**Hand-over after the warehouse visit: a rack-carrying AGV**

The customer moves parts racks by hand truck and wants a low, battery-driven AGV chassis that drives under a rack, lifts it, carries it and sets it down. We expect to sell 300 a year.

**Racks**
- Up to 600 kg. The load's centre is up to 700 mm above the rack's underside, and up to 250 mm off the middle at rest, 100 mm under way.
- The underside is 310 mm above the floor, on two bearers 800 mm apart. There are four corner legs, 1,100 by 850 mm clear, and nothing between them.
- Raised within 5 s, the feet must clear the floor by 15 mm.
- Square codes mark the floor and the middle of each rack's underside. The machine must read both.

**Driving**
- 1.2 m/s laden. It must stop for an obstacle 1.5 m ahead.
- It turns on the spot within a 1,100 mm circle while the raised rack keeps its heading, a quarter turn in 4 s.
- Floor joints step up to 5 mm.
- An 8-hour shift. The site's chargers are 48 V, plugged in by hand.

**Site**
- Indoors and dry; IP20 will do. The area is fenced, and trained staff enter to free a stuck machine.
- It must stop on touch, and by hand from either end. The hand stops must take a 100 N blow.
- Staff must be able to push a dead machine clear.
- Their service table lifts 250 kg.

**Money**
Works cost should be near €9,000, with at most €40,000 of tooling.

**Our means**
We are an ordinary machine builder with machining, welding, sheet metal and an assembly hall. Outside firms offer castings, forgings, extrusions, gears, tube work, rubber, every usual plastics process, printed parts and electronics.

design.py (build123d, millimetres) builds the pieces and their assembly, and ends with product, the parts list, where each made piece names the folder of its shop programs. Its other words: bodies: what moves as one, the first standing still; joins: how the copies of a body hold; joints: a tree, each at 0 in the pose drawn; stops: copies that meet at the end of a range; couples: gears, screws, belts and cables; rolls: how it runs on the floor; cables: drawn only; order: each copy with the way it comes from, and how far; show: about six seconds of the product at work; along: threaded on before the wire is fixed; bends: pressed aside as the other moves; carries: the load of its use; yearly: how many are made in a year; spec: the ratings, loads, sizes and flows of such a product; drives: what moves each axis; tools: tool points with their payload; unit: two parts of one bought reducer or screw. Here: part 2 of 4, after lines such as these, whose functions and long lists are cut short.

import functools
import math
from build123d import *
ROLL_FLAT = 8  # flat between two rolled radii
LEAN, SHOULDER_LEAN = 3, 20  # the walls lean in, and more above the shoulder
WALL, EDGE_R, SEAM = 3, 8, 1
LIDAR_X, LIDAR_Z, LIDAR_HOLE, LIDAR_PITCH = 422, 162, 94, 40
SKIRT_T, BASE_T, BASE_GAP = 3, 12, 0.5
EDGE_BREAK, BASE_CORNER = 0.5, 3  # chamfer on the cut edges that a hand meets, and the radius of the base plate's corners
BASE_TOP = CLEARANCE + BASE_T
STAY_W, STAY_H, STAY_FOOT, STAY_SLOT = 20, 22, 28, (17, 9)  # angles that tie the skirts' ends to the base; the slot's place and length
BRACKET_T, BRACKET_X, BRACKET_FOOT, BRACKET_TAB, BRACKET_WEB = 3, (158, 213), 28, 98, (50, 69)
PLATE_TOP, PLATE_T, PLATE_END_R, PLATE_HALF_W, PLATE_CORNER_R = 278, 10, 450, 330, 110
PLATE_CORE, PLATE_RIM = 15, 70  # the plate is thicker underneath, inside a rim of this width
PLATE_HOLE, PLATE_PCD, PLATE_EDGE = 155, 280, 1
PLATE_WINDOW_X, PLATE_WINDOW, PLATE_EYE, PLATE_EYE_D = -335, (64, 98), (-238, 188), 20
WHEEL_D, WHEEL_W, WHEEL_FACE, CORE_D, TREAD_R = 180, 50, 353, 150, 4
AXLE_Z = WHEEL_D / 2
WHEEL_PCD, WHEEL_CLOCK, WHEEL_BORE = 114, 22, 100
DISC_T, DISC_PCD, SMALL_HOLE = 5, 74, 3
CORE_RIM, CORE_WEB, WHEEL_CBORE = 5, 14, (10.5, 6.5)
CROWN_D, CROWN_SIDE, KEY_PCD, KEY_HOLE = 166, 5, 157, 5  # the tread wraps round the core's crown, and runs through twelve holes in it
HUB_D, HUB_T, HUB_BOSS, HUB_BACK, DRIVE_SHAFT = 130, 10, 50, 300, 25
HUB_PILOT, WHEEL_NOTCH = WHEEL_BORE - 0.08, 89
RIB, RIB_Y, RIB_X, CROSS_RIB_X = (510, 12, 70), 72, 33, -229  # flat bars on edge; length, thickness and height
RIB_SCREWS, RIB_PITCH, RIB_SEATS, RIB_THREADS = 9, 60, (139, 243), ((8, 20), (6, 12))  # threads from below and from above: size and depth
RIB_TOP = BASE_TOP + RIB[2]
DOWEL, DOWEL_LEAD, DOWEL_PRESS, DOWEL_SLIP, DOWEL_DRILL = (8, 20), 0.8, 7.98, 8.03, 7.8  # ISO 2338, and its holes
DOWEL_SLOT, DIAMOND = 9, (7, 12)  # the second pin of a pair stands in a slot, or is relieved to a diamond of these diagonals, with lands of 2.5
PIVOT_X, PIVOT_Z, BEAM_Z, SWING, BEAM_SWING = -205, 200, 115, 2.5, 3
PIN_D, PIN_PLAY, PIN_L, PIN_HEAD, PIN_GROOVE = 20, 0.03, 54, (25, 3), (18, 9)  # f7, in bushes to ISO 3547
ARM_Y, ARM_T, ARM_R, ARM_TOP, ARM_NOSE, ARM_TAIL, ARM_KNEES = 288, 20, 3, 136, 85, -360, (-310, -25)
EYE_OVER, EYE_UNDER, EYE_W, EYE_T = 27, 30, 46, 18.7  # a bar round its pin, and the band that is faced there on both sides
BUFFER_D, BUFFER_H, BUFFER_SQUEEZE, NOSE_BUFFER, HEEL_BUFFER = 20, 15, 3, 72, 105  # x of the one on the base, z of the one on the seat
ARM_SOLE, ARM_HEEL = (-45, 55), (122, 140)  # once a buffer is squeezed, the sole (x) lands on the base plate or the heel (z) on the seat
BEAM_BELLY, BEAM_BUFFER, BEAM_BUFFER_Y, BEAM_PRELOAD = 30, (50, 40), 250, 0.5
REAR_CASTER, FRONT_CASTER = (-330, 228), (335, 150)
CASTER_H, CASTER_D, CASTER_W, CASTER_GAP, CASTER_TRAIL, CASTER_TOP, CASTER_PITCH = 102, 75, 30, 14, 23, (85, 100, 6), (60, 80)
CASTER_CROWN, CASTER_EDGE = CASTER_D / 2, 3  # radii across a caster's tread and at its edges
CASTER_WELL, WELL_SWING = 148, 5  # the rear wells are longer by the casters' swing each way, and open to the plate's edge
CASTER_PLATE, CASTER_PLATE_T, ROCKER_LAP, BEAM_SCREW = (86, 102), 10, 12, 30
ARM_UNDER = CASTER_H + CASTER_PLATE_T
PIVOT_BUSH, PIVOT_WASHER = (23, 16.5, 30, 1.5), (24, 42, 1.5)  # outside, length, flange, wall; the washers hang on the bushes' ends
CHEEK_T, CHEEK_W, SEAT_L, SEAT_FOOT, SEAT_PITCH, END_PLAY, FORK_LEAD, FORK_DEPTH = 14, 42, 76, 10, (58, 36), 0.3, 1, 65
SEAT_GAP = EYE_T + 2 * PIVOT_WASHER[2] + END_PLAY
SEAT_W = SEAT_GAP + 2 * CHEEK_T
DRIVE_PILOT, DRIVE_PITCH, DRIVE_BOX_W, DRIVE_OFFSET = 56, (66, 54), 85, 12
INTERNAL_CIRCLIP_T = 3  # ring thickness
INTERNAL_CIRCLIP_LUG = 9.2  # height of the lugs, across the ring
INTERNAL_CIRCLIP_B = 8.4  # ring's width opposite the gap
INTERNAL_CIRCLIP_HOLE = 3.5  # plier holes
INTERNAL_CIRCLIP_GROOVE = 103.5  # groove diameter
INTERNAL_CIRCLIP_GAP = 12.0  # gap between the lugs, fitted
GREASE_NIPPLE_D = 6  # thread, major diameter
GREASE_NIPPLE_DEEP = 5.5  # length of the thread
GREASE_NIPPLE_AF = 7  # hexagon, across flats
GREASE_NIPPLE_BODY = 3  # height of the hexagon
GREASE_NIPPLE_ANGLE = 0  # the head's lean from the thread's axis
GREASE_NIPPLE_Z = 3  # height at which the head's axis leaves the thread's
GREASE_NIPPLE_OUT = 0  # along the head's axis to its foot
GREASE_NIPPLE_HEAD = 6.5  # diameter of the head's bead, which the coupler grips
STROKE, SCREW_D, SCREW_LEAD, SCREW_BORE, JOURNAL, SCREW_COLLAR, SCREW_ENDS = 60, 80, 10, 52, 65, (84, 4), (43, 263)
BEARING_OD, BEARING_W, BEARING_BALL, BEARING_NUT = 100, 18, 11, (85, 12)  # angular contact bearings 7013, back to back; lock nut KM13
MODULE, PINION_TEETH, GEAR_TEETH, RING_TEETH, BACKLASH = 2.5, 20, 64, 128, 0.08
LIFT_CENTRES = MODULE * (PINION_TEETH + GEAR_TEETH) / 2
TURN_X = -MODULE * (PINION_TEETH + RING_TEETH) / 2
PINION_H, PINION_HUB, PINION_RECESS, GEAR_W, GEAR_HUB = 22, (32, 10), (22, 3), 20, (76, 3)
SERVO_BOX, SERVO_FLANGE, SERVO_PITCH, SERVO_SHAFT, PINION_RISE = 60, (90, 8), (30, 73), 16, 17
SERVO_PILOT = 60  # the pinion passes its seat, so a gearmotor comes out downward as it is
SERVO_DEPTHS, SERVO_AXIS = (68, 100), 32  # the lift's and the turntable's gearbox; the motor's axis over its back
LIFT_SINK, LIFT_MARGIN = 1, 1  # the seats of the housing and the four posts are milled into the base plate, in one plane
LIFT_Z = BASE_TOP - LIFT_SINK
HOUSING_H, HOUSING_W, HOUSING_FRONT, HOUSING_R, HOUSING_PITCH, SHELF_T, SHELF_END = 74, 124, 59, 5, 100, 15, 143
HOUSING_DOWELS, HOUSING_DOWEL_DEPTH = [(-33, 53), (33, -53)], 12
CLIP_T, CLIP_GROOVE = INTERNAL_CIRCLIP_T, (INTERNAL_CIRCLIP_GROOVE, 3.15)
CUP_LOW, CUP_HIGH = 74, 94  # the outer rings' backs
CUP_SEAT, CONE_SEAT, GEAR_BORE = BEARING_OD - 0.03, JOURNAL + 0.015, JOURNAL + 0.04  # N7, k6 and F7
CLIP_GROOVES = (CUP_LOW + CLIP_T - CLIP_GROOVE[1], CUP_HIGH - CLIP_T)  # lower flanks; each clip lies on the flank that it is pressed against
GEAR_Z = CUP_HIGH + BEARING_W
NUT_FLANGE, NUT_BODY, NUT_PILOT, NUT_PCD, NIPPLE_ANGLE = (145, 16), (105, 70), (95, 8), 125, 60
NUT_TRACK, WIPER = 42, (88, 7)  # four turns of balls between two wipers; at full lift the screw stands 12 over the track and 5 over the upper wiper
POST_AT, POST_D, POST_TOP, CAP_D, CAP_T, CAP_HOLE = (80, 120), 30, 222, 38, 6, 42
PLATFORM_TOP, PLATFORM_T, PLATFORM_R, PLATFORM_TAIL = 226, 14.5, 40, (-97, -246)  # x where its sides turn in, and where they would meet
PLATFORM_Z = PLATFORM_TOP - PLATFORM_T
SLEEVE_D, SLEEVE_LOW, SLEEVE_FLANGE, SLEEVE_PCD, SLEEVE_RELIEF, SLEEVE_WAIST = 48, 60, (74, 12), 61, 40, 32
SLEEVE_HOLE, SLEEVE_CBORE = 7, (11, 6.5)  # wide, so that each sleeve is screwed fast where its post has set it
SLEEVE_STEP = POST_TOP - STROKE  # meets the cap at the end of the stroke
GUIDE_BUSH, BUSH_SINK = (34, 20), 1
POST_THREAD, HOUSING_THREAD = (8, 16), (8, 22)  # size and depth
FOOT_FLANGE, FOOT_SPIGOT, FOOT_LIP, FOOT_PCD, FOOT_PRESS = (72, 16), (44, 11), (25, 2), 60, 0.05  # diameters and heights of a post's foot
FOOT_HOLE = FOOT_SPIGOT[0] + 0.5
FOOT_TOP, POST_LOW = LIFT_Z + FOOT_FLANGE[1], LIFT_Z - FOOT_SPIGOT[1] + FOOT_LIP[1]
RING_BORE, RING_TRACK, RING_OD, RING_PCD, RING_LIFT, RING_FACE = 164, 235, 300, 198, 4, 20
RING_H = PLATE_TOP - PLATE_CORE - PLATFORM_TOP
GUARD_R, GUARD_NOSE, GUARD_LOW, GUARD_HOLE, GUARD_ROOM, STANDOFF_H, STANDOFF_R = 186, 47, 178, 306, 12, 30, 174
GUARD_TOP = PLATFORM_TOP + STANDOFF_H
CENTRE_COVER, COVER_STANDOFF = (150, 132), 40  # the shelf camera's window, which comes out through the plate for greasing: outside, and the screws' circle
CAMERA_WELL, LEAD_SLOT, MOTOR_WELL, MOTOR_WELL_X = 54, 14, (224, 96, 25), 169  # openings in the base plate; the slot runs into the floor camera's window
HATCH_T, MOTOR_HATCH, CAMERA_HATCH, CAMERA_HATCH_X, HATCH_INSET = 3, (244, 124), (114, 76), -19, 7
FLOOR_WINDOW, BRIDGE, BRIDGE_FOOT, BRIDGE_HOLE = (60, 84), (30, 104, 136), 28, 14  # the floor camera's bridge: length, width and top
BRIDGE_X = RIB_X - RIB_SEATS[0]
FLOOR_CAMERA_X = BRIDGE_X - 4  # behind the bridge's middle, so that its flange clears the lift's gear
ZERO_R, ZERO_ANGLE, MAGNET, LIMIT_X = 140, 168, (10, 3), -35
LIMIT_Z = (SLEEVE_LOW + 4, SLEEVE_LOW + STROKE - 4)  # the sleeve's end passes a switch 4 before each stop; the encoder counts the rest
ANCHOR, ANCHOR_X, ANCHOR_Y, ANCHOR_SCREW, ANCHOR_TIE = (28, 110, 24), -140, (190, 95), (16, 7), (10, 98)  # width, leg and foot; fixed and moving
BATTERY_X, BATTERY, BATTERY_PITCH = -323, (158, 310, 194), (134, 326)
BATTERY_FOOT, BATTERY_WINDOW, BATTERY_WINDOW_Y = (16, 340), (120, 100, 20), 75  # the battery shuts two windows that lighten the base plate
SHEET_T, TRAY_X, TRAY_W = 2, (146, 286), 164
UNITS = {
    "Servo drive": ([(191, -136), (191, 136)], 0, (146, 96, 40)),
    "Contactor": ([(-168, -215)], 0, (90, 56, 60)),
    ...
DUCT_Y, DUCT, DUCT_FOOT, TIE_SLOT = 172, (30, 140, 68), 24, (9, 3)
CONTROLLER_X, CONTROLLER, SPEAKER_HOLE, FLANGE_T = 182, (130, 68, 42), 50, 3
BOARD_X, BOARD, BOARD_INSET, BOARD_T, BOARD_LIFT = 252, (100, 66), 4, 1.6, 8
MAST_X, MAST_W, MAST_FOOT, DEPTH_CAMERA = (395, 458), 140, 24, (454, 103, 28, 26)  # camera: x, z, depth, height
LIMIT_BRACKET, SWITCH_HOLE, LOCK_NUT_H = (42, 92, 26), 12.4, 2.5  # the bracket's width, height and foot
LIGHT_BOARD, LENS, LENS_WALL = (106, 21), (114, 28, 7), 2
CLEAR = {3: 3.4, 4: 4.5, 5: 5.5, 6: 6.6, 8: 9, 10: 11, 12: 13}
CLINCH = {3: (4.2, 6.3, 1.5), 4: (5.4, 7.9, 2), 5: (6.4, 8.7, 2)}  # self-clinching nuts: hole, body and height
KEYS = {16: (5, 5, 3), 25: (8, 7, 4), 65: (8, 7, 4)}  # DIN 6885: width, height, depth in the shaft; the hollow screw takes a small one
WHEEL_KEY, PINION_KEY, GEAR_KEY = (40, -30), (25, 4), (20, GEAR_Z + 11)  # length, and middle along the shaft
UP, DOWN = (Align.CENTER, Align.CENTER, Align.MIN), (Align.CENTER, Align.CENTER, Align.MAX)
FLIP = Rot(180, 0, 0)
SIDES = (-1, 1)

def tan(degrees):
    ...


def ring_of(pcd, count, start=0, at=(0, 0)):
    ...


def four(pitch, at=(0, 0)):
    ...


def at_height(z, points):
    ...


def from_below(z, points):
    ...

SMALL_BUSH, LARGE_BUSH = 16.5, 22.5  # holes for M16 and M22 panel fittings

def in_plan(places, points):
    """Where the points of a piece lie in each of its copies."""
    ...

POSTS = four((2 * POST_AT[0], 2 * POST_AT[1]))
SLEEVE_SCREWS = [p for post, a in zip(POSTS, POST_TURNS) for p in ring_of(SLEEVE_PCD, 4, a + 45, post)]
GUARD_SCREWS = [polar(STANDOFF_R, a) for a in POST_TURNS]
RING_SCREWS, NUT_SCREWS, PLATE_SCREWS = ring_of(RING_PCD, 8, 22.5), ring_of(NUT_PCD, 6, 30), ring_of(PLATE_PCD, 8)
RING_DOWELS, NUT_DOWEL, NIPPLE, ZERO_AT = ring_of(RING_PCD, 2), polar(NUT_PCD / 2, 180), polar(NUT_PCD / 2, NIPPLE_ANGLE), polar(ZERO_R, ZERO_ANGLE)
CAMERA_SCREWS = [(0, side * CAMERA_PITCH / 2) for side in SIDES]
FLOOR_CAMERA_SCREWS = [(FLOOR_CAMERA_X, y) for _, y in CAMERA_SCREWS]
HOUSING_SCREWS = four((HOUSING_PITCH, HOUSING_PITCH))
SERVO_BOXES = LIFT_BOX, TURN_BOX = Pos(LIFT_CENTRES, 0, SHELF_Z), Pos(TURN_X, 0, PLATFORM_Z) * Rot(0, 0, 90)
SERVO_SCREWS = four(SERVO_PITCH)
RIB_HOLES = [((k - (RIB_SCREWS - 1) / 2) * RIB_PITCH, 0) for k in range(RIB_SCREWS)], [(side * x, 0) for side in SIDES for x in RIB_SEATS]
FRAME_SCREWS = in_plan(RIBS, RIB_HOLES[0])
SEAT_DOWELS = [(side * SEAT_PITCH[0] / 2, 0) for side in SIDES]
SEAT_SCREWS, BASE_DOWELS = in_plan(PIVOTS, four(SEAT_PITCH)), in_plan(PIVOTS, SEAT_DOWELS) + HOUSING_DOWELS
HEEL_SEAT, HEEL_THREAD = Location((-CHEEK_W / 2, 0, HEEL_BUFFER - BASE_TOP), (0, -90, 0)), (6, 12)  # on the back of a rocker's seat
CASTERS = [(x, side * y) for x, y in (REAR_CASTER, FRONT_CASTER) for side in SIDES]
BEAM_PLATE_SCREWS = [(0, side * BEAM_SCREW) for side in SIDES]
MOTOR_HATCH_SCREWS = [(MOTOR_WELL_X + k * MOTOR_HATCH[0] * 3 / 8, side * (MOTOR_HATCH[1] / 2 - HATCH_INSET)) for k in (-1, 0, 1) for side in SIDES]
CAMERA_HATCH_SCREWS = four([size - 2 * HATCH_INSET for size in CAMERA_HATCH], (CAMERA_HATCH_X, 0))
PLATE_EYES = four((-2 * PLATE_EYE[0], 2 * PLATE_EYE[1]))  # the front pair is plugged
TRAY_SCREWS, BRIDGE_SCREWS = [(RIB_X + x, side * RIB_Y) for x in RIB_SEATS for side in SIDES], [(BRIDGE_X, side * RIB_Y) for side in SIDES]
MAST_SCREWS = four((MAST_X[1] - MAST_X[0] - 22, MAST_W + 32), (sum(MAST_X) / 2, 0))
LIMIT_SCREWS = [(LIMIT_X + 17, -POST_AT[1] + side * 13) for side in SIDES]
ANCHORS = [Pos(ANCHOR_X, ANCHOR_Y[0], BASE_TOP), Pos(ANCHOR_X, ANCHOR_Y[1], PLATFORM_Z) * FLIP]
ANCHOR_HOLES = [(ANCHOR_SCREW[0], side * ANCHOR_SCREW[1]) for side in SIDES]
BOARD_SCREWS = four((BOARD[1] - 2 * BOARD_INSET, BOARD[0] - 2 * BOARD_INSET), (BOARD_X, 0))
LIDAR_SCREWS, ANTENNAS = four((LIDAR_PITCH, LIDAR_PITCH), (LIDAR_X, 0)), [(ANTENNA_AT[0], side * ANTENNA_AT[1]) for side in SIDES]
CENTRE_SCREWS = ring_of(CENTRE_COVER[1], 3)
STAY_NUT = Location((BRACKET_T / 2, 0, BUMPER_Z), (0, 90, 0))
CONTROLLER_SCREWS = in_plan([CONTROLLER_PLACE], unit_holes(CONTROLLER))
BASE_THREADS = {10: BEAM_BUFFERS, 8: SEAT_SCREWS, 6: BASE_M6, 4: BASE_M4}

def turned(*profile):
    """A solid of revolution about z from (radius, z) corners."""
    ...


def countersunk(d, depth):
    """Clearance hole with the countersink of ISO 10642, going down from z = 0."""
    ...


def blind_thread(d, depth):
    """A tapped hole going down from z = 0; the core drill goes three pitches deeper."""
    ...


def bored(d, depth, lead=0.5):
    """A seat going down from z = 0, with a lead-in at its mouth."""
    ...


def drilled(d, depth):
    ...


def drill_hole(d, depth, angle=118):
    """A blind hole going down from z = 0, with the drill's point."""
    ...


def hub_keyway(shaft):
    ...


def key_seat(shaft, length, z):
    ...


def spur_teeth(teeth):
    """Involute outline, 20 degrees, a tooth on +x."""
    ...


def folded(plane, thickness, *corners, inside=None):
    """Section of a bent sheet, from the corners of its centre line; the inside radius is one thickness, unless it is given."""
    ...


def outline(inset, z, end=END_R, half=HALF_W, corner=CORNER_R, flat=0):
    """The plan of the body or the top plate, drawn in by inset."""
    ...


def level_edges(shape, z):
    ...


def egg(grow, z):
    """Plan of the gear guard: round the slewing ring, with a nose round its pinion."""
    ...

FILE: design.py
STAY_CORNERS = (0, BASE_TOP + STAY_H), (0, BASE_TOP + BRACKET_T / 2), (STAY_FOOT, BASE_TOP + BRACKET_T / 2)


def make_skirt_stay():
    """Its foot looks along +x."""
    with BuildPart() as stay:
        extrude(folded(Plane.XZ, BRACKET_T, *STAY_CORNERS), amount=STAY_W / 2, both=True)
        with BuildSketch(Plane.XY.offset(BASE_TOP)):
            with Locations((STAY_SLOT[0], 0)):
                SlotOverall(STAY_SLOT[1], CLEAR[6])
        extrude(amount=BRACKET_T, mode=Mode.SUBTRACT)
        with Locations(STAY_NUT):
            add(drilled(CLINCH[3][0], BRACKET_T + 1), mode=Mode.SUBTRACT)
    return stay.part


def plate_outline(inset, z):
    return outline(inset, z, PLATE_END_R, PLATE_HALF_W, PLATE_CORNER_R)


def make_top_plate():
    step = PLATE_CORE - PLATE_T
    with BuildPart() as plate:
        extrude(plate_outline(0, step), amount=PLATE_T, dir=(0, 0, 1))
        chamfer(level_edges(plate, step), PLATE_EDGE)
        extrude(plate_outline(PLATE_RIM, 0), amount=step, dir=(0, 0, 1))
        with BuildSketch():
            Circle(PLATE_HOLE / 2)
            with Locations((PLATE_WINDOW_X, 0)):
                RectangleRounded(*PLATE_WINDOW, 5)
            with Locations(*PLATE_EYES):
                Circle(PLATE_EYE_D / 2)
        extrude(amount=PLATE_CORE, mode=Mode.SUBTRACT)
        chamfer(level_edges(plate, 0) + level_edges(plate, PLATE_CORE), PLATE_EDGE)
        with Locations(*at_height(PLATE_CORE, PLATE_SCREWS)):
            add(countersunk(10, PLATE_CORE), mode=Mode.SUBTRACT)
    return plate.part


def make_light_lens():
    length, width, height = LENS
    with BuildPart() as lens:
        with BuildSketch():
            RectangleRounded(length, width, 3)
        extrude(amount=height, taper=2)
        with BuildSketch():
            RectangleRounded(length - 2 * LENS_WALL, width - 2 * LENS_WALL, 1)
        extrude(amount=height - LENS_WALL, taper=2, mode=Mode.SUBTRACT)
        fillet(level_edges(lens, height - LENS_WALL), 0.5)
        fillet(level_edges(lens, height), 1.5)
    return lens.part


def make_light_board():
    with BuildPart() as board:
        Box(*LIGHT_BOARD, BOARD_T, align=UP)
    return board.part


# ---- Drive wheels: z is the axis and looks outward, z = 0 is the wheel's face
TREAD_KEYS, SMALL_HOLES = ring_of(KEY_PCD, 12), ring_of(WHEEL_PCD, 4, WHEEL_CLOCK + 45)
CROWN = [(CORE_D / 2 - EDGE_BREAK, 0), (CORE_D / 2, -EDGE_BREAK), (CORE_D / 2, -CROWN_SIDE), (CROWN_D / 2 - 0.5, -CROWN_SIDE), (CROWN_D / 2, -CROWN_SIDE - 0.5)]
CROWN += [(r, -WHEEL_W - z) for r, z in reversed(CROWN)]


def make_tread():
    with BuildPart() as tread:
        Cylinder(WHEEL_D / 2, WHEEL_W, align=DOWN)
        fillet(tread.edges().filter_by(GeomType.CIRCLE), TREAD_R)
        add(turned((0, 0), *CROWN, (0, -WHEEL_W)), mode=Mode.SUBTRACT)
        with Locations(*at_height(-CROWN_SIDE, TREAD_KEYS)):
            Cylinder(KEY_HOLE / 2, WHEEL_W - 2 * CROWN_SIDE, align=DOWN)
    return tread.part


def make_wheel_core():
    with BuildPart() as core:
        bore, rim = WHEEL_BORE / 2, CORE_D / 2 - CORE_RIM
        add(turned((bore, -EDGE_BREAK), (bore + EDGE_BREAK, 0), *CROWN, (rim + 1, -WHEEL_W), (rim, 1 - WHEEL_W), (rim, -CORE_WEB), (bore + 0.5, -CORE_WEB), (bore, -CORE_WEB + 0.5)))
        with Locations(*ring_of(WHEEL_PCD, 6, WHEEL_CLOCK)):
            CounterBoreHole(CLEAR[6] / 2, WHEEL_CBORE[0] / 2, WHEEL_CBORE[1], CORE_WEB)
        with Locations(*ring_of(WHEEL_PCD, 6, WHEEL_CLOCK + 30)):
            Hole(4, CORE_WEB)  # M8, to jack the wheel off
        for d, points in ((SMALL_HOLE, SMALL_HOLES), (KEY_HOLE, TREAD_KEYS)):
            with Locations(*points):
                Hole(d / 2)
        chamfer(level_edges(core, 0).filter_by(lambda e: e.radius < bore), EDGE_BREAK)
    return core.part


def make_wheel_hub():
    back, pilot, bore = HUB_BACK - WHEEL_FACE, HUB_PILOT / 2, DRIVE_SHAFT / 2
    with BuildPart() as hub:
        add(turned((bore, -DISC_T), (pilot - 1, -DISC_T), (pilot, -DISC_T - 1), (pilot, -CORE_WEB), (HUB_D / 2, -CORE_WEB), (HUB_D / 2, -CORE_WEB - HUB_T),
                   (HUB_BOSS / 2, -CORE_WEB - HUB_T), (HUB_BOSS / 2, back + 1), (HUB_BOSS / 2 - 1, back), (bore + 0.5, back), (bore, back + 0.5)))
        extrude(hub_keyway(DRIVE_SHAFT), amount=back, mode=Mode.SUBTRACT)
        with Locations(*ring_of(WHEEL_PCD, 6, WHEEL_CLOCK)):
            Hole(3)
        with Locations(*ring_of(DISC_PCD, 4, 45)):
            Hole(2.5)
    return hub.part


def make_face_disc():
    with BuildPart() as disc:
        Cylinder(WHEEL_BORE / 2 - 0.5, DISC_T, align=DOWN)
        add(countersunk(6, DISC_T), mode=Mode.SUBTRACT)
        with Locations(*ring_of(DISC_PCD, 4, 45)):
            add(countersunk(5, DISC_T), mode=Mode.SUBTRACT)
    return disc.part


# ---- Chassis and suspension, all
def lift_seats():
    with BuildSketch(Plane.XY.offset(BASE_T)) as seats:
        with Locations((-HOUSING_W / 2 - LIFT_MARGIN, 0)):
            RectangleRounded(HOUSING_W / 2 + HOUSING_FRONT + 2 * LIFT_MARGIN + HOUSING_R, HOUSING_W + 2 * LIFT_MARGIN, HOUSING_R + LIFT_MARGIN, align=(Align.MIN, Align.CENTER))
        with Locations(*POSTS):
            Circle(FOOT_FLANGE[0] / 2 + LIFT_MARGIN)
    return seats.sketch


def base_blank():
    """The base plate's outline and openings."""
    with BuildSketch() as openings:
        with Locations(*[(0, side * (HUB_BACK + 50)) for side in SIDES]):
            RectangleRounded(2 * WHEEL_NOTCH, 100, 6)
        with Locations(*[(x, y + side * CASTER_WELL / 2) for side, (x, y) in zip(SIDES, CASTERS)]):
            RectangleRounded(CASTER_WELL + 2 * WELL_SWING, 2 * CASTER_WELL, CASTER_WELL / 2)
        with Locations(*CASTERS[2:]):
            Circle(CASTER_WELL / 2)
        with Locations(*UNITS["Speaker"][0]):
            Circle(SPEAKER_HOLE / 2)
        with Locations(*POSTS):
            Circle(FOOT_HOLE / 2)
        with Locations((BRIDGE_X, 0)):
            RectangleRounded(*FLOOR_WINDOW, 10)
        Circle(CAMERA_WELL / 2)
        Rectangle(-BRIDGE_X, LEAD_SLOT, align=(Align.MAX, Align.CENTER))
        with Locations((MOTOR_WELL_X, 0)):
            RectangleRounded(*MOTOR_WELL)
        with Locations(*[(BATTERY_X, side * BATTERY_WINDOW_Y) for side in SIDES]):
            RectangleRounded(*BATTERY_WINDOW)
    with BuildSketch() as blank:
        add(outline(SKIRT_T + BASE_GAP, 0, flat=ROLL_FLAT))
        add(openings.sketch, mode=Mode.SUBTRACT)
        rim = outline(SKIRT_T + BASE_GAP, 0, flat=ROLL_FLAT).wire()
        fillet(blank.vertices().filter_by(lambda v: rim.distance_to(v) + openings.sketch.distance_to(v) < 0.001), BASE_CORNER)
    return blank.sketch


def make_base_plate():
    with BuildPart() as base:
        extrude(base_blank(), amount=BASE_T, dir=(0, 0, 1))
        chamfer(level_edges(base, 0) + level_edges(base, BASE_T), EDGE_BREAK)
        extrude(lift_seats(), amount=-LIFT_SINK, mode=Mode.SUBTRACT)
        for d, points in (*BASE_THREADS.items(), (DOWEL_PRESS, BASE_DOWELS)):
            with Locations(*from_below(0, points)):
                add(bored(d, BASE_T, EDGE_BREAK), mode=Mode.SUBTRACT)
        with Locations(*from_below(0, HOUSING_SCREWS + FRAME_SCREWS)):
            add(countersunk(8, BASE_T), mode=Mode.SUBTRACT)
    return base.part


def hatch(x, size, screws):
    """z = 0 is its underside."""
    with BuildPart() as lid:
        with BuildSketch(), Locations((x, 0)):
            RectangleRounded(*size, HATCH_INSET)
        extrude(amount=HATCH_T)
        with Locations(*from_below(0, screws)):
            add(countersunk(4, HATCH_T), mode=Mode.SUBTRACT)
    return lid.part


def make_motor_hatch():
    return hatch(MOTOR_WELL_X, MOTOR_HATCH, MOTOR_HATCH_SCREWS)


def make_camera_hatch():
    return hatch(CAMERA_HATCH_X, CAMERA_HATCH, CAMERA_HATCH_SCREWS + CAMERA_SCREWS)


def make_frame_rib():
    """Two take the lift's thrust to the front pivot and to the third, which lies between the rockers' seats."""
    with BuildPart() as rib:
        Box(*RIB, align=UP)
        for places, size in zip((from_below(0, RIB_HOLES[0]), at_height(RIB[2], RIB_HOLES[1])), RIB_THREADS):
            with Locations(*places):
                add(blind_thread(*size), mode=Mode.SUBTRACT)
    return rib.part


def both_faces(x, y, thickness=ARM_T):
    return [Pos(x, y, 0) * turn * Pos(0, 0, thickness / 2) for turn in (Rot(0, 0, 0), FLIP)]


def on_top_edge(x, pivot_z):
    return Location((x, pivot_z + EYE_OVER, 0), (-90, 0, 0))


def swing_bar(corners, pivot, screws=()):
    """A plate on edge, faced round the pin's bore, with its set screw and tapped holes for caster plates; y is up."""
    with BuildPart() as bar:
        with BuildSketch() as side:
            Polygon(*corners, align=None)
            fillet(side.vertices(), ARM_R)
        extrude(amount=ARM_T / 2, both=True)
        with Locations(*both_faces(*pivot, EYE_T)):
            Box(EYE_W, 3 * EYE_UNDER, ARM_T - EYE_T, align=UP, mode=Mode.SUBTRACT)
            add(bored(PIN_D, EYE_T), mode=Mode.SUBTRACT)
        for x, bottom in (pivot, *((x, ARM_UNDER) for x in screws)):
            with Locations(on_top_edge(x, pivot[1])):
                add(drilled(8, pivot[1] + EYE_OVER - bottom), mode=Mode.SUBTRACT)
    return bar.part


def make_rocker_arm():
    """It arches over its seat, from the gearbox to the caster."""
    def landing(x, z, way):
        """Where a point of the arm stands that comes to (x, z) at the end of its swing, wheel down (1) or up (-1)."""
        p = Vector(x - PIVOT_X, z - PIVOT_Z).rotate(Axis.Z, way * SWING)
        return round(PIVOT_X + p.X, 1), round(PIVOT_Z + p.Y, 1)

    squeezed, half, back, eye = BUFFER_H - BUFFER_SQUEEZE, BUFFER_D / 2 + 2, PIVOT_X - CHEEK_W / 2, EYE_W / 2 + 4
    sole = [landing(x - 7, BASE_TOP, 1) for x in ARM_SOLE]
    nose = [landing(NOSE_BUFFER + side * half, BASE_TOP + squeezed, 1) for side in SIDES]
    heel = [landing(back, z, -1) for z in reversed(ARM_HEEL)]
    pad = [landing(back - squeezed, HEEL_BUFFER - side * half, -1) for side in SIDES]
    corners = [*sole, *nose, (nose[1][0], ARM_NOSE), (ARM_SOLE[1], ARM_TOP), (ARM_KNEES[1], ARM_TOP), (PIVOT_X + eye, PIVOT_Z + EYE_OVER), (PIVOT_X - eye, PIVOT_Z + EYE_OVER),
               (ARM_KNEES[0], ARM_TOP), (ARM_TAIL, ARM_TOP), (ARM_TAIL, ARM_UNDER), (REAR_CASTER[0] + CASTER_PLATE[0] / 2 + 15, ARM_UNDER), (pad[1][0] - half, pad[1][1]),
               *reversed(pad), *reversed(heel), (PIVOT_X - eye, PIVOT_Z - EYE_UNDER), (PIVOT_X + eye, PIVOT_Z - EYE_UNDER), (ARM_SOLE[0] - 12, AXLE_Z)]
    with BuildPart() as arm:
        add(swing_bar(corners, (PIVOT_X, PIVOT_Z)))
        with Locations(*both_faces(0, AXLE_Z)):
            add(bored(DRIVE_PILOT, ARM_T), mode=Mode.SUBTRACT)
        with Locations(*four(DRIVE_PITCH, (0, AXLE_Z))):
            Hole(CLEAR[8] / 2)
    return arm.part


def make_caster_beam():
    """Beyond each caster a foot stands on a buffer."""
    (inner, outer), (heel, toe) = ([y + side * width / 2 for side in SIDES] for y, width in ((FRONT_CASTER[1], CASTER_PLATE[1] + 10), (BEAM_BUFFER_Y, BEAM_BUFFER[0] - 10)))
    sole, top = BASE_TOP + BEAM_BUFFER[1] - BEAM_PRELOAD, BEAM_Z + EYE_OVER
    half = [(BEAM_BELLY, BEAM_Z - EYE_UNDER), (inner, ARM_UNDER), (outer, ARM_UNDER), (heel, sole), (toe, sole), (toe, sole + 10), (heel - 10, top)]
    return swing_bar(half + [(-x, y) for x, y in reversed(half)], (0, BEAM_Z), [side * FRONT_CASTER[1] + y for side in SIDES for _, y in BEAM_PLATE_SCREWS])


def caster_plate(reach, screws=()):
    """It reaches so far from the caster's axis toward +y."""
    with BuildPart() as plate:
        with BuildSketch():
            with Locations((0, -CASTER_PLATE[1] / 2)):
                RectangleRounded(CASTER_PLATE[0], CASTER_PLATE[1] / 2 + reach, 5, align=(Align.CENTER, Align.MIN))
        extrude(amount=CASTER_PLATE_T)
        with GridLocations(*CASTER_PITCH, 2, 2):
            Hole(4)
        for place in from_below(0, screws):
            with Locations(place):
                add(countersunk(8, CASTER_PLATE_T), mode=Mode.SUBTRACT)
    return plate.part


def make_rocker_plate():
    """It laps under the arm's tail, and has a fillet weld of 6 above and below."""
    return caster_plate(ARM_Y - ARM_T / 2 + ROCKER_LAP - REAR_CASTER[1])


def make_beam_plate():
    return caster_plate(CASTER_PLATE[1] / 2, BEAM_PLATE_SCREWS)


def bored_fork(fork, rise):
    """A seat's lead-in, its bushes' bore so far over its foot, and its holes for screws and dowels."""
    with BuildPart() as seat:
        add(fork)
        chamfer(level_edges(seat, rise + CHEEK_W / 2).filter_by(lambda e: abs(e.center().Y) < SEAT_GAP / 2 + 1), FORK_LEAD)
        with Locations(*[Location((0, side * SEAT_W / 2, rise), (-90 * side, 0, 0)) for side in SIDES]):
            add(bored(PIVOT_BUSH[0], CHEEK_T), mode=Mode.SUBTRACT)
        with GridLocations(*SEAT_PITCH, 2, 2):
            Hole(CLEAR[8] / 2)
        with Locations(*from_below(0, SEAT_DOWELS)):
            add(bored(DOWEL_SLIP, SEAT_FOOT), mode=Mode.SUBTRACT)
    return seat.part


def make_pivot_seat():
    """The caster beam's."""
    rise = BEAM_Z - BASE_TOP
    with BuildPart() as fork:
        with BuildSketch():
            RectangleRounded(SEAT_L, SEAT_W, 3)
        extrude(amount=SEAT_FOOT)
        with Locations(*[(0, side * (SEAT_W - CHEEK_T) / 2) for side in SIDES]):
            Box(CHEEK_W, CHEEK_T, rise + CHEEK_W / 2, align=UP)
    return bored_fork(fork.part, rise)


def make_rocker_seat():
    """A solid column, forked at its top."""
    rise = PIVOT_Z - BASE_TOP
    with BuildPart() as fork:
        Box(SEAT_L, SEAT_W, SEAT_FOOT, align=UP)
        Box(CHEEK_W, SEAT_W, rise + CHEEK_W / 2, align=UP)
        with BuildSketch(Plane.YZ), Locations((0, rise + CHEEK_W / 2)):
            SlotOverall(2 * FORK_DEPTH, SEAT_GAP, rotation=90)
        extrude(amount=CHEEK_W, both=True, mode=Mode.SUBTRACT)
        with Locations(HEEL_SEAT):
            add(blind_thread(*HEEL_THREAD), mode=Mode.SUBTRACT)
    return bored_fork(fork.part, rise)

def make_pivot_pin():
    """The arm's set screw bears in its groove."""
    r, end, (head, high), (neck, wide) = (PIN_D - PIN_PLAY) / 2, PIN_L / 2, PIN_HEAD, PIN_GROOVE
    return turned((0, -end), (r - 1, -end), (r, 1 - end), (r, -wide / 2), (neck / 2, -wide / 2), (neck / 2, wide / 2), (r, wide / 2), (r, end), (head / 2, end), (head / 2, end + high), (0, end + high))


# ---- Lift and turntable, all
def make_lift_housing():
    """The screw's axis is z."""
    with BuildPart() as housing:
        with BuildSketch():
            with Locations(((SHELF_END - HOUSING_W / 2) / 2, 0)):
                RectangleRounded(SHELF_END + HOUSING_W / 2, HOUSING_W, HOUSING_R)
        extrude(amount=HOUSING_H)
        with Locations((HOUSING_FRONT, 0, 0)):
            Box(SHELF_END, HOUSING_W, HOUSING_H - SHELF_T, align=(Align.MIN, Align.CENTER, Align.MIN), mode=Mode.SUBTRACT)
        with Locations(FLIP, (0, 0, HOUSING_H)):
            add(bored(CUP_SEAT, HOUSING_H, 1), mode=Mode.SUBTRACT)
        with Locations(*[(0, 0, z - LIFT_Z) for z in CLIP_GROOVES]):
            Cylinder(CLIP_GROOVE[0] / 2, CLIP_GROOVE[1], align=UP, mode=Mode.SUBTRACT)
        with Locations(Pos(LIFT_CENTRES, 0, HOUSING_H - SHELF_T) * FLIP):
            add(bored(SERVO_PILOT, SHELF_T), mode=Mode.SUBTRACT)
        with Locations(*in_plan([LIFT_BOX], SERVO_SCREWS)):
            Hole(2.5)
        with Locations(*from_below(0, HOUSING_SCREWS)):
            add(blind_thread(*HOUSING_THREAD), mode=Mode.SUBTRACT)
        with Locations(*from_below(0, HOUSING_DOWELS)):
            add(bored(DOWEL_SLIP, HOUSING_DOWEL_DEPTH), mode=Mode.SUBTRACT)
            add(drill_hole(DOWEL_DRILL, HOUSING_DOWEL_DEPTH + 2, 140), mode=Mode.SUBTRACT)
    return housing.part


def make_pinion():
    with BuildPart() as pinion:
        extrude(spur_teeth(PINION_TEETH), amount=PINION_H, dir=(0, 0, 1))
        Cylinder(PINION_HUB[0] / 2, PINION_HUB[1], align=DOWN)
        with Locations((0, 0, PINION_H)):
            Cylinder(PINION_RECESS[0] / 2, PINION_RECESS[1], align=DOWN, mode=Mode.SUBTRACT)
        with Locations(Pos(0, 0, -PINION_HUB[1]) * FLIP):
            add(bored(SERVO_SHAFT, PINION_HUB[1] + PINION_H), mode=Mode.SUBTRACT)
        extrude(hub_keyway(SERVO_SHAFT), amount=PINION_H, both=True, mode=Mode.SUBTRACT)
    return pinion.part


def make_lift_gear():
    with BuildPart() as gear:
        extrude(spur_teeth(GEAR_TEETH).moved(Pos(0, 0, GEAR_HUB[1])), amount=GEAR_W, dir=(0, 0, 1))
        Cylinder(GEAR_HUB[0] / 2, GEAR_HUB[1], align=UP)
        with Locations((0, 0, GEAR_HUB[1] + GEAR_W)):
            add(bored(GEAR_BORE, GEAR_HUB[1] + GEAR_W, 1), mode=Mode.SUBTRACT)
        extrude(hub_keyway(JOURNAL), amount=GEAR_HUB[1] + GEAR_W, mode=Mode.SUBTRACT)
    return gear.part


def make_post_foot():
    """z = 0 is its seat on the base plate."""
    (flange, top), (spigot, deep), bore, floor = FOOT_FLANGE, FOOT_SPIGOT, (POST_D - FOOT_PRESS) / 2, POST_LOW - LIFT_Z
    with BuildPart() as foot:
        add(turned((FOOT_LIP[0] / 2, -deep), (spigot / 2 - 1, -deep), (spigot / 2, 1 - deep), (spigot / 2, 0), (flange / 2, 0), (flange / 2, top),
                   (bore + 1, top), (bore, top - 1), (bore, floor), (FOOT_LIP[0] / 2, floor)))
        with Locations(*ring_of(FOOT_PCD, 4, 45)):
            Hole(CLEAR[6] / 2)
    return foot.part


def make_guide_post():
    length, r = POST_TOP - POST_LOW, POST_D / 2
    with BuildPart() as post:
        add(turned((0, 0), (r - 1, 0), (r, 1), (r, length - 1), (r - 1, length), (0, length)))
        with Locations((0, 0, length)):
            add(blind_thread(*POST_THREAD), mode=Mode.SUBTRACT)
    return post.part


def make_post_cap():
    with BuildPart() as cap:
        Cylinder(CAP_D / 2, CAP_T, align=UP)
        with Locations((0, 0, CAP_T)):
            add(countersunk(8, CAP_T), mode=Mode.SUBTRACT)
    return cap.part


BUSH_Z = (SLEEVE_LOW + BUSH_SINK, SLEEVE_STEP - BUSH_SINK - GUIDE_BUSH[1])  # the bushes' lower ends; each is pressed home against the waist


def make_guide_sleeve():
    """z = 0 is the flange's seat under the platform."""
    low, step, waist_low, waist_top = (z - PLATFORM_Z for z in (SLEEVE_LOW, SLEEVE_STEP, BUSH_Z[0] + GUIDE_BUSH[1], BUSH_Z[1]))
    r, bore, waist, relief, flange, thick = SLEEVE_D / 2, GUIDE_BUSH[0] / 2, SLEEVE_WAIST / 2, SLEEVE_RELIEF / 2, SLEEVE_FLANGE[0] / 2, SLEEVE_FLANGE[1]
    with BuildPart() as sleeve:
        add(turned((bore + 0.5, low), (r - 1, low), (r, low + 1), (r, -thick), (flange, -thick), (flange, 0), (relief, 0), (relief, step), (bore + 0.5, step), (bore, step - 0.5),
                   (bore, waist_top), (waist, waist_top), (waist, waist_low), (bore, waist_low), (bore, low + 0.5)))
        with Locations(*ring_of(SLEEVE_PCD, 4, 45)):
            Hole(3)
    return sleeve.part


PLATFORM_SEATS = ((NUT_PILOT[0], (0, 0)), (SERVO_PILOT, (TURN_X, 0)))
PLATFORM_THREADS = {8: RING_SCREWS, 6: [NIPPLE], 5: in_plan([TURN_BOX], SERVO_SCREWS), 4: GUARD_SCREWS + CENTRE_SCREWS + in_plan(ANCHORS[1:], ANCHOR_HOLES)}
PLATFORM_DOWELS = [*RING_DOWELS, NUT_DOWEL]


def make_lift_platform():
    """Ground on both faces. Its dowels set the slewing ring to the pinion, and clock the nut."""
    x, y = (at + PLATFORM_R for at in POST_AT)
    with BuildPart() as platform:
        with BuildSketch() as plan:
            Polygon((x, -y), (x, y), (PLATFORM_TAIL[0], y), (PLATFORM_TAIL[1], 0), (PLATFORM_TAIL[0], -y), align=None)
            fillet(plan.vertices(), PLATFORM_R)
        extrude(amount=PLATFORM_T)
        for d, at in PLATFORM_SEATS:
            with Locations(*from_below(0, [at])):
                add(bored(d, PLATFORM_T), mode=Mode.SUBTRACT)
        for d, points in ((CAP_HOLE, POSTS), (SWITCH_HOLE, [ZERO_AT]), (DOWEL_PRESS, PLATFORM_DOWELS), *PLATFORM_THREADS.items()):
            with Locations(*points):
                Hole(d / 2)
        with Locations(*at_height(PLATFORM_T, SLEEVE_SCREWS)):
            CounterBoreHole(SLEEVE_HOLE / 2, SLEEVE_CBORE[0] / 2, SLEEVE_CBORE[1])
        with Locations(*at_height(PLATFORM_T, NUT_SCREWS)):
            add(countersunk(8, PLATFORM_T), mode=Mode.SUBTRACT)
    return platform.part


def guard_form(out, depth=GUARD_TOP - GUARD_LOW):
    """The gear guard as a solid, so far outside its inner face; z = 0 is the seat on the standoffs."""
    with BuildPart() as form:
        loft([egg(out + (out - z) * tan(LEAN), z) for z in (-depth, out)], ruled=True)
        fillet(level_edges(form, out), 5 + out)
    return form.part


def make_gear_guard():
    with BuildPart() as guard:
        add(guard_form(WALL))
        add(guard_form(0), mode=Mode.SUBTRACT)
        Hole(GUARD_HOLE / 2)
        with Locations(*at_height(WALL, GUARD_SCREWS)):
            add(drilled(CLEAR[4], WALL + 1), mode=Mode.SUBTRACT)
    return guard.part


def make_centre_cover():
    with BuildPart() as lid:
        Cylinder(CENTRE_COVER[0] / 2, WALL, align=UP)
        with Locations(*CENTRE_SCREWS):
            Hole(CLEAR[4] / 2)
    return lid.part


# ---- Sheet-metal carriers, all; drawn where they stand on the base plate
def hat_corners(width, top, foot, floor=BASE_TOP):
    """A bridge across y with its feet turned out; width is inside its legs."""
    leg, low, high = (width + SHEET_T) / 2, floor + SHEET_T / 2, top - SHEET_T / 2
    return (-leg - foot, low), (-leg, low), (-leg, high), (leg, high), (leg, low), (leg + foot, low)


def hat(x, corners):
    with BuildPart() as bridge:
        extrude(folded(Plane.YZ.offset(x[0]), SHEET_T, *corners), amount=x[1] - x[0], dir=(1, 0, 0))
    return bridge.part


BRIDGE_HAT = (BRIDGE_X - BRIDGE[0] / 2, BRIDGE_X + BRIDGE[0] / 2), hat_corners(*BRIDGE[1:], BRIDGE_FOOT, RIB_TOP)
DUCT_HAT = (-DUCT[0] / 2, DUCT[0] / 2), hat_corners(DUCT[1], BASE_TOP + DUCT[2], DUCT_FOOT)
MAST_HAT = MAST_X, hat_corners(MAST_W, LIDAR_Z, MAST_FOOT)
LIMIT_CORNERS = (LIMIT_X, BASE_TOP + LIMIT_BRACKET[1]), (LIMIT_X, BASE_TOP + SHEET_T / 2), (LIMIT_X + LIMIT_BRACKET[2], BASE_TOP + SHEET_T / 2)
ANCHOR_CORNERS = (0, ANCHOR[1]), (0, SHEET_T / 2), (ANCHOR[2], SHEET_T / 2)
DUCT_HOLES = [(0, side * (DUCT[1] + 32) / 2) for side in SIDES]


def tie_slots():
    with BuildSketch() as slots:
        with GridLocations(DUCT[0] - 12, 45, 2, 3):
            SlotOverall(*TIE_SLOT, rotation=90)
    return slots.sketch


def make_electrics_tray():
    with BuildPart() as tray:
        with BuildSketch(Plane.XY.offset(RIB_TOP)):
            with Locations((sum(TRAY_X) / 2, 0)):
                RectangleRounded(TRAY_X[1] - TRAY_X[0], TRAY_W, 4)
        extrude(amount=SHEET_T)
        for d, points in ((CLEAR[6], TRAY_SCREWS), (CLINCH[4][0], CONTROLLER_SCREWS), (CLINCH[3][0], BOARD_SCREWS)):
            with Locations(*points):
                Hole(d / 2)
    return tray.part


def make_camera_bridge():
    """It stands on the ribs, and holds the floor camera 100 over the floor."""
    with BuildPart() as bridge:
        add(hat(*BRIDGE_HAT))
        for d, points in ((CLEAR[6], BRIDGE_SCREWS), (CLINCH[4][0], FLOOR_CAMERA_SCREWS), (BRIDGE_HOLE, [(FLOOR_CAMERA_X, 0)])):
            with Locations(*points):
                Hole(d / 2)
    return bridge.part


def make_cable_anchor():
    """The loop that follows the lift is tied to one at each end; z = 0 is under the foot."""
    with BuildPart() as anchor:
        extrude(folded(Plane.XZ, SHEET_T, *ANCHOR_CORNERS), amount=ANCHOR[0] / 2, both=True)
        with Locations(*ANCHOR_HOLES):
            Hole(CLEAR[4] / 2)
        with BuildSketch(Plane.YZ):
            with Locations(*[(side * ANCHOR_TIE[0], ANCHOR_TIE[1]) for side in SIDES]):
                SlotOverall(*TIE_SLOT, rotation=90)
        extrude(amount=SHEET_T, both=True, mode=Mode.SUBTRACT)
    return anchor.part


def make_cable_tray():
    """The harness is tied to it, beside the lift."""
    with BuildPart() as tray:
        add(hat(*DUCT_HAT))
        with Locations(*DUCT_HOLES):
            Hole(CLEAR[6] / 2)
        extrude(tie_slots().moved(Pos(0, 0, BASE_TOP + DUCT[2])), amount=-SHEET_T, mode=Mode.SUBTRACT)
    return tray.part


def depth_camera_screws():
    return [Location((DEPTH_CAMERA[0] - 4, side * (MAST_W / 2 + SHEET_T), DEPTH_CAMERA[1] + dz), (-90 * side, 0, 0)) for side in SIDES for dz in (-7, 7)]


def make_lidar_bracket():
    with BuildPart() as bracket:
        add(hat(*MAST_HAT))
        for d, points in ((CLEAR[6], MAST_SCREWS), (CLEAR[3], LIDAR_SCREWS), (SMALL_BUSH, ANTENNAS)):
            with Locations(*points):
                Hole(d / 2)
        with Locations(*depth_camera_screws()):
            add(drilled(CLEAR[3], 3), mode=Mode.SUBTRACT)
    return bracket.part


def limit_switches():
    return [Location((LIMIT_X - SHEET_T / 2, -POST_AT[1], z), (0, -90, 0)) for z in LIMIT_Z]


def make_switch_bracket():
    with BuildPart() as bracket:
        extrude(folded(Plane.XZ.offset(POST_AT[1]), SHEET_T, *LIMIT_CORNERS), amount=LIMIT_BRACKET[0] / 2, both=True)
        with Locations(*LIMIT_SCREWS):
            Hole(CLEAR[6] / 2)
        with Locations(*limit_switches()):
            add(drilled(SWITCH_HOLE, 3), mode=Mode.SUBTRACT)
    return bracket.part


def make_interface_board():
    with BuildPart() as board:
        Box(*BOARD, BOARD_T, align=UP)
        with GridLocations(BOARD[0] - 2 * BOARD_INSET, BOARD[1] - 2 * BOARD_INSET, 2, 2):
            Hole(1.6)
    return board.part


# ---- Bought units
def make_drive_gearbox(side):
    """z = 0 is its face on the rocker arm, and the motor lies toward +x; left and right hand."""
    up, mid = -side, -DRIVE_BOX_W / 2
    with BuildPart() as box:
        with BuildSketch():
            with Locations((0, up * 8)):
                RectangleRounded(90, 92, 8)
        extrude(amount=-DRIVE_BOX_W)
        with BuildSketch(Plane.YZ.offset(45)):
            with Locations((up * DRIVE_OFFSET, mid)):
                RectangleRounded(80, 80, 8)
        extrude(amount=20)
        Cylinder(DRIVE_PILOT / 2 - 0.03, 12, align=UP)
        with Locations((0, 0, 12)):
            Cylinder(17.55, 60, align=DOWN, mode=Mode.SUBTRACT)
        with GridLocations(*DRIVE_PITCH, 2, 2):
            Cylinder(4, 20, align=DOWN, mode=Mode.SUBTRACT)
    return box.part


def make_drive_shaft():
    shoulder, end = HUB_BACK - WHEEL_FACE, -DISC_T - 0.3
    with BuildPart() as shaft:
        r = DRIVE_SHAFT / 2 - 0.01
        add(turned((0, shoulder - 69), (17.5, shoulder - 69), (17.5, shoulder), (r, shoulder), (r, end - 1), (r - 1, end), (0, end)))
        add(key_seat(DRIVE_SHAFT, *WHEEL_KEY), mode=Mode.SUBTRACT)
        with Locations((0, 0, end)):
            Cylinder(3, 18, align=DOWN, mode=Mode.SUBTRACT)
    return shaft.part


def motor_plug(frame, length, side):
    """The middle of a plug's end that looks toward the flange."""
    return length - 55, frame / 2 + 7, 10 * side


def make_servo_motor(frame, length):
    """Servo with brake and encoder, along +x from its flange; its two plugs stand on its +y side."""
    with BuildPart() as motor:
        for start, stop, corner in ((0, 10, 3), (10, length - 28, frame / 5), (length - 28, length, frame / 3.5)):
            with BuildSketch(Plane.YZ.offset(start)) as section:
                Rectangle(frame, frame)
                chamfer(section.vertices(), corner)
            extrude(amount=stop - start)
        with Locations(*[motor_plug(frame, length, side) for side in SIDES]):
            Box(20, 14, 16, align=(Align.MIN, Align.CENTER, Align.CENTER))
    return motor.part


def make_servo_gearbox(depth):
    """z = 0 is its mounting face, and the motor lies toward +x."""
    with BuildPart() as box:
        with BuildSketch():
            RectangleRounded(SERVO_BOX, SERVO_BOX, 8)
        extrude(amount=-depth)
        Cylinder(SERVO_FLANGE[0] / 2, SERVO_FLANGE[1], align=DOWN)
        with BuildSketch(Plane.YZ.offset(20)):
            with Locations((0, SERVO_AXIS - depth)):
                RectangleRounded(60, 60, 4)
        extrude(amount=25)
        Cylinder(SERVO_PILOT / 2 - 0.03, 4, align=UP)
        with Locations((0, 0, 4)):
            Cylinder(10.05, 44, align=DOWN, mode=Mode.SUBTRACT)
        with Locations(*SERVO_SCREWS):
            Hole(CLEAR[5] / 2)
    return box.part


def make_servo_shaft():
    """z = 0 is level with the underside of the pinion's teeth."""
    end, r = PINION_H - PINION_RECESS[1] - 0.3, SERVO_SHAFT / 2 - 0.01
    with BuildPart() as shaft:
        add(turned((0, -56), (10, -56), (10, -PINION_HUB[1]), (r, -PINION_HUB[1]), (r, end - 0.5), (r - 0.5, end), (0, end)))
        add(key_seat(SERVO_SHAFT, *PINION_KEY), mode=Mode.SUBTRACT)
        with Locations((0, 0, end)):
            Cylinder(3, 14, align=DOWN, mode=Mode.SUBTRACT)
    return shaft.part


def make_caster_top():
    with BuildPart() as top:
        with BuildSketch():
            RectangleRounded(*CASTER_TOP[:2], 8)
        extrude(amount=-CASTER_TOP[2])
        Cylinder(31, 12, align=DOWN)
        Cylinder(10, 20, align=DOWN)
        with GridLocations(*CASTER_PITCH, 2, 2):
            Hole(CLEAR[8] / 2)
    return top.part


CASTER_AXLE = (-CASTER_TRAIL, 0, CASTER_D / 2 - CASTER_H)


def make_caster_fork():
    x, _, z = CASTER_AXLE
    with BuildPart() as fork:
        with Locations((0, 0, -12.05)):
            Cylinder(32, 11, align=DOWN)
        with BuildSketch(Plane.XZ):
            Polygon((-28, -22), (x - 14, z), (x + 14, z), (24, -22), align=None)
            with Locations((x, z)):
                Circle(14)
                Circle(7.55, mode=Mode.SUBTRACT)
        extrude(amount=6.8, both=True)
        Cylinder(10.05, 20.05, align=DOWN, mode=Mode.SUBTRACT)
    return fork.part


def make_caster_wheels():
    """Two wheels on one axle. Their treads are hard and crowned, so that the drive wheels can swing them round under the full load."""
    inner, outer = CASTER_GAP / 2, CASTER_GAP / 2 + CASTER_W
    rim = CASTER_D / 2 - CASTER_CROWN + math.sqrt(CASTER_CROWN ** 2 - (CASTER_W / 2) ** 2)
    with BuildPart() as wheels:
        with BuildSketch() as section:
            with BuildLine():
                Polyline((rim, inner), (0, inner), (0, outer), (rim, outer))
                RadiusArc((rim, outer), (rim, inner), CASTER_CROWN)
            make_face()
            fillet(section.vertices().group_by(Axis.X)[-1], CASTER_EDGE)
        revolve(axis=Axis.Y)
        mirror(about=Plane.XZ)
        Cylinder(7.5, CASTER_GAP + 2 * CASTER_W, rotation=(90, 0, 0))
    return wheels.part


def make_lift_screw():
    (low, top), (collar, high), bore, r = SCREW_ENDS, SCREW_COLLAR, SCREW_BORE / 2, SCREW_D / 2
    seat, shoulder = CUP_LOW - BEARING_W, GEAR_Z + GEAR_HUB[1] + GEAR_W
    with BuildPart() as screw:
        add(turned((bore, low), (JOURNAL / 2 - 1, low), (JOURNAL / 2, low + 1), (JOURNAL / 2, seat + 2), (CONE_SEAT / 2, seat + 2), (CONE_SEAT / 2, shoulder),
                   (collar / 2, shoulder), (collar / 2, shoulder + high), (r, shoulder + high), (r, top - 1), (r - 1, top), (bore, top)))
        add(key_seat(JOURNAL, *GEAR_KEY), mode=Mode.SUBTRACT)
    return screw.part


WIPER_Z = (-NUT_BODY[1], -NUT_BODY[1] + WIPER[1] + NUT_TRACK)


def make_lift_nut():
    """The balls' track lies low, between the wipers' seats; flange and pilot are bored clear of the screw. z = 0 is the flange's seat."""
    with BuildPart() as nut:
        Cylinder(NUT_PILOT[0] / 2 - 0.03, NUT_PILOT[1], align=UP)
        chamfer(level_edges(nut, NUT_PILOT[1]), 1)
        Cylinder(NUT_FLANGE[0] / 2, NUT_FLANGE[1], align=DOWN)
        Cylinder(NUT_BODY[0] / 2, NUT_BODY[1], align=DOWN)
        Hole(SCREW_D / 2 + 0.1)
        for z, length in zip(WIPER_Z, (WIPER[1], NUT_BODY[1])):
            with Locations((0, 0, z)):
                Cylinder(WIPER[0] / 2, length, align=UP, mode=Mode.SUBTRACT)
        for d, depth, points in ((8, NUT_FLANGE[1], NUT_SCREWS), (DOWEL_SLIP, NUT_FLANGE[1], [NUT_DOWEL]), (4, 8, [NIPPLE])):  # the last is the grease port
            with Locations(*points):
                Cylinder(d / 2, depth, align=DOWN, mode=Mode.SUBTRACT)
    return nut.part


BALL_R = (JOURNAL + BEARING_OD) / 4
BALL_LANDS = (BALL_R - 0.3 * BEARING_BALL, BALL_R + 0.3 * BEARING_BALL)


def make_ball_outer_ring():
    with BuildPart() as ring:
        add(make_tube(2 * BALL_LANDS[1], BEARING_OD, BEARING_W))
        chamfer(ring.edges().filter_by(GeomType.CIRCLE).group_by(SortBy.RADIUS)[-1], 0.6)
        with Locations((0, 0, BEARING_W / 2)):
            Torus(BALL_R, BEARING_BALL / 2 + 0.04, mode=Mode.SUBTRACT)
    return ring.part


def make_ball_inner_ring():
    """With its row of balls and the two seals."""
    with BuildPart() as ring:
        add(make_tube(JOURNAL, 2 * BALL_LANDS[0], BEARING_W))
        chamfer(ring.edges().filter_by(GeomType.CIRCLE).group_by(SortBy.RADIUS)[0], 0.6)
        with Locations((0, 0, BEARING_W / 2)):
            Torus(BALL_R, BEARING_BALL / 2)
        with Locations((0, 0, 1), (0, 0, BEARING_W - 2)):
            add(make_tube(2 * BALL_LANDS[0], 2 * BALL_LANDS[1] - 0.1, 1))
    return ring.part


def make_internal_circlip_ring():
    outer = INTERNAL_CIRCLIP_GROOVE / 2  # it presses on the groove's floor
    reach, across = outer - INTERNAL_CIRCLIP_LUG + INTERNAL_CIRCLIP_HOLE, INTERNAL_CIRCLIP_GAP / 2 + INTERNAL_CIRCLIP_HOLE  # a plier hole from the middle of the ring, and of the gap
    turn = math.asin(across / reach)
    with BuildPart() as ring:
        with BuildSketch() as flat:
            Circle(outer + INTERNAL_CIRCLIP_B)
            with Locations((0, -0.2 * INTERNAL_CIRCLIP_B)):
                Circle(outer - 0.8 * INTERNAL_CIRCLIP_B, mode=Mode.SUBTRACT)  # off centre: the ring thins towards its lugs
            with Locations(Location((0, 0, 0), (0, 0, math.degrees(turn)))):
                with Locations((-INTERNAL_CIRCLIP_GAP / 4, -outer)):
                    Rectangle(2 * INTERNAL_CIRCLIP_HOLE + INTERNAL_CIRCLIP_GAP / 2, 2 * INTERNAL_CIRCLIP_LUG)
            mirror(about=Plane.YZ)
            Circle(outer, mode=Mode.INTERSECT)
            Rectangle(INTERNAL_CIRCLIP_GAP, 2 * outer, align=(Align.CENTER, Align.MAX), mode=Mode.SUBTRACT)
            fillet(flat.vertices(), 0.2 * INTERNAL_CIRCLIP_B)
            with Locations(*[(side * across, -reach * math.cos(turn)) for side in (-1, 1)]):
                Circle(INTERNAL_CIRCLIP_HOLE / 2, mode=Mode.SUBTRACT)  # for the pliers
        extrude(amount=INTERNAL_CIRCLIP_T)
    return ring.part


def make_grease_nipple_nipple():
    lean = math.radians(GREASE_NIPPLE_ANGLE)
    along = (math.sin(lean), 0, math.cos(lean))
    with BuildPart() as nipple:
        Cylinder(GREASE_NIPPLE_D / 2, GREASE_NIPPLE_DEEP, align=(Align.CENTER, Align.CENTER, Align.MAX))
        chamfer(nipple.edges().group_by(Axis.Z)[0], 0.6)
        with BuildSketch():
            RegularPolygon(GREASE_NIPPLE_AF / 2, 6, major_radius=False, rotation=30)  # a flat faces +x
        extrude(amount=GREASE_NIPPLE_BODY)
        with BuildSketch(Plane(origin=(0, 0, GREASE_NIPPLE_Z), x_dir=(along[2], 0, -along[0]), z_dir=(0, -1, 0))):  # half the head
            f = GREASE_NIPPLE_OUT
            Polygon((0, 0), (3, 0), (3, f), (2.45, f + 1.4), (2.45, f + 2.8), (GREASE_NIPPLE_HEAD / 2, f + 3.8), (GREASE_NIPPLE_HEAD / 2, f + 4.9), (1.6, f + 7.5), (0, f + 7.5), align=None)
        revolve(axis=Axis((0, 0, GREASE_NIPPLE_Z), along))
        with Locations(Plane(origin=(0, 0, GREASE_NIPPLE_Z), x_dir=(along[2], 0, -along[0]), z_dir=along).offset(GREASE_NIPPLE_OUT + 7.5)):
            Cylinder(1, 1, mode=Mode.SUBTRACT)
            with Locations((0, 0, -0.9)):
                Sphere(0.9)  # the ball that closes it
        with Locations((0, 0, -GREASE_NIPPLE_DEEP)):
            Cylinder(1.25, GREASE_NIPPLE_DEEP + GREASE_NIPPLE_Z, align=(Align.CENTER, Align.CENTER, Align.MIN), mode=Mode.SUBTRACT)
    return nipple.part


def make_key(shaft, length):
    width, height, _ = KEYS[shaft]
    with BuildPart() as key:
        with BuildSketch():
            SlotOverall(length, width)
        extrude(amount=height)
        chamfer(key.faces().sort_by(Axis.Z)[0].edges() + key.faces().sort_by(Axis.Z)[-1].edges(), 0.3)
    return key.part


def make_bearing_nut():
    outside, high = BEARING_NUT
    with BuildPart() as nut:
        Cylinder(outside / 2, high, align=DOWN)
        chamfer(level_edges(nut, 0), 3)
        Hole(JOURNAL / 2)
        with PolarLocations(outside / 2, 4):
            Box(6, 7, 2 * high, mode=Mode.SUBTRACT)
    return nut.part


def make_slewing_inner_ring():
    high = RING_H - RING_LIFT
    with BuildPart() as ring:
        add(turned((RING_BORE / 2, 0), (RING_TRACK / 2 - 0.05, 0), (RING_TRACK / 2 - 0.05, high / 2 - 3), (RING_TRACK / 2 + 4.95, high / 2 + 2), (RING_TRACK / 2 - 0.05, high / 2 + 7), (RING_TRACK / 2 - 0.05, high), (RING_BORE / 2, high)))
        with Locations(*at_height(high, RING_SCREWS)):
            CounterBoreHole(CLEAR[8] / 2, 7.5, 10)
        far, near = RING_DOWELS  # the dowel beside the pinion sets the mesh; the other clocks the ring
        with Locations(near):
            Hole(DOWEL_SLIP / 2)
        with BuildSketch(), Locations(far):
            SlotOverall(DOWEL_SLOT, DOWEL_SLIP)
        extrude(amount=high, mode=Mode.SUBTRACT)
    return ring.part


def make_slewing_gear_ring():
    mid = (RING_H - RING_LIFT) / 2
    with BuildPart() as ring:
        extrude(spur_teeth(RING_TEETH).moved(Pos(0, 0, RING_LIFT)), amount=RING_FACE, dir=(0, 0, 1))
        with Locations((0, 0, RING_LIFT)):
            Cylinder(RING_OD / 2, RING_H - RING_LIFT, align=UP)
        add(turned((0, 0), (RING_TRACK / 2, 0), (RING_TRACK / 2, mid - 3), (RING_TRACK / 2 + 5, mid + 2), (RING_TRACK / 2, mid + 7), (RING_TRACK / 2, RING_H), (0, RING_H)), mode=Mode.SUBTRACT)
        with Locations(*at_height(RING_H, PLATE_SCREWS)):
            Cylinder(5, 20, align=DOWN, mode=Mode.SUBTRACT)
        with Locations((*ZERO_AT, RING_LIFT)):
            Cylinder(MAGNET[0] / 2 + 1, MAGNET[1], align=UP, mode=Mode.SUBTRACT)  # for the magnet that marks zero
    return ring.part


def make_tube(bore, outside, length):
    return turned((bore / 2, 0), (outside / 2, 0), (outside / 2, length), (bore / 2, length))


def make_pivot_bush():
    outside, length, flange, wall = PIVOT_BUSH
    return turned((PIN_D / 2 + 0.015, wall), (flange / 2, wall), (flange / 2, 0), (outside / 2, 0), (outside / 2, wall - length + 0.6), (outside / 2 - 0.3, wall - length), (PIN_D / 2 + 0.015, wall - length))


def make_slug(d, length, lead):
    """A dowel or a magnet, standing on z = 0."""
    with BuildPart() as slug:
        Cylinder(d / 2, length, align=UP)
        chamfer(slug.edges().filter_by(GeomType.CIRCLE), lead)
    return slug.part


def make_diamond_pin():
    """A round shank below z = 0. The head bears only across x, so the pitch of the two holes may err."""
    d, length = DOWEL
    across, along = DIAMOND
    with BuildPart() as pin:
        Cylinder(d / 2, length)
        chamfer(pin.edges().filter_by(GeomType.CIRCLE), DOWEL_LEAD)
        with BuildSketch():
            Circle(along)
            Polygon((across / 2, 0), (0, along / 2), (-across / 2, 0), (0, -along / 2), align=None, mode=Mode.SUBTRACT)
        extrude(amount=length / 2, mode=Mode.SUBTRACT)
    return pin.part


def make_buffer(d, height, stud):
    return turned((0, -10), (stud / 2, -10), (stud / 2, 0), (d / 2, 0), (d / 2, height), (0, height))


def make_plate_plug():
    """Its rim lies in the hole's chamfer, flush with the plate; its sleeve is 3 % over the hole."""
    r = 0.515 * PLATE_EYE_D
    return turned((0, 0), (PLATE_EYE_D / 2 + PLATE_EDGE, 0), (r, -PLATE_EDGE), (r, 1 - PLATE_T), (r - 1, -PLATE_T), (r - 2, -PLATE_T), (r - 2, -2), (0, -2))


def unit_size(name):
    return CONTROLLER if name == "Controller" else UNITS[name][2]
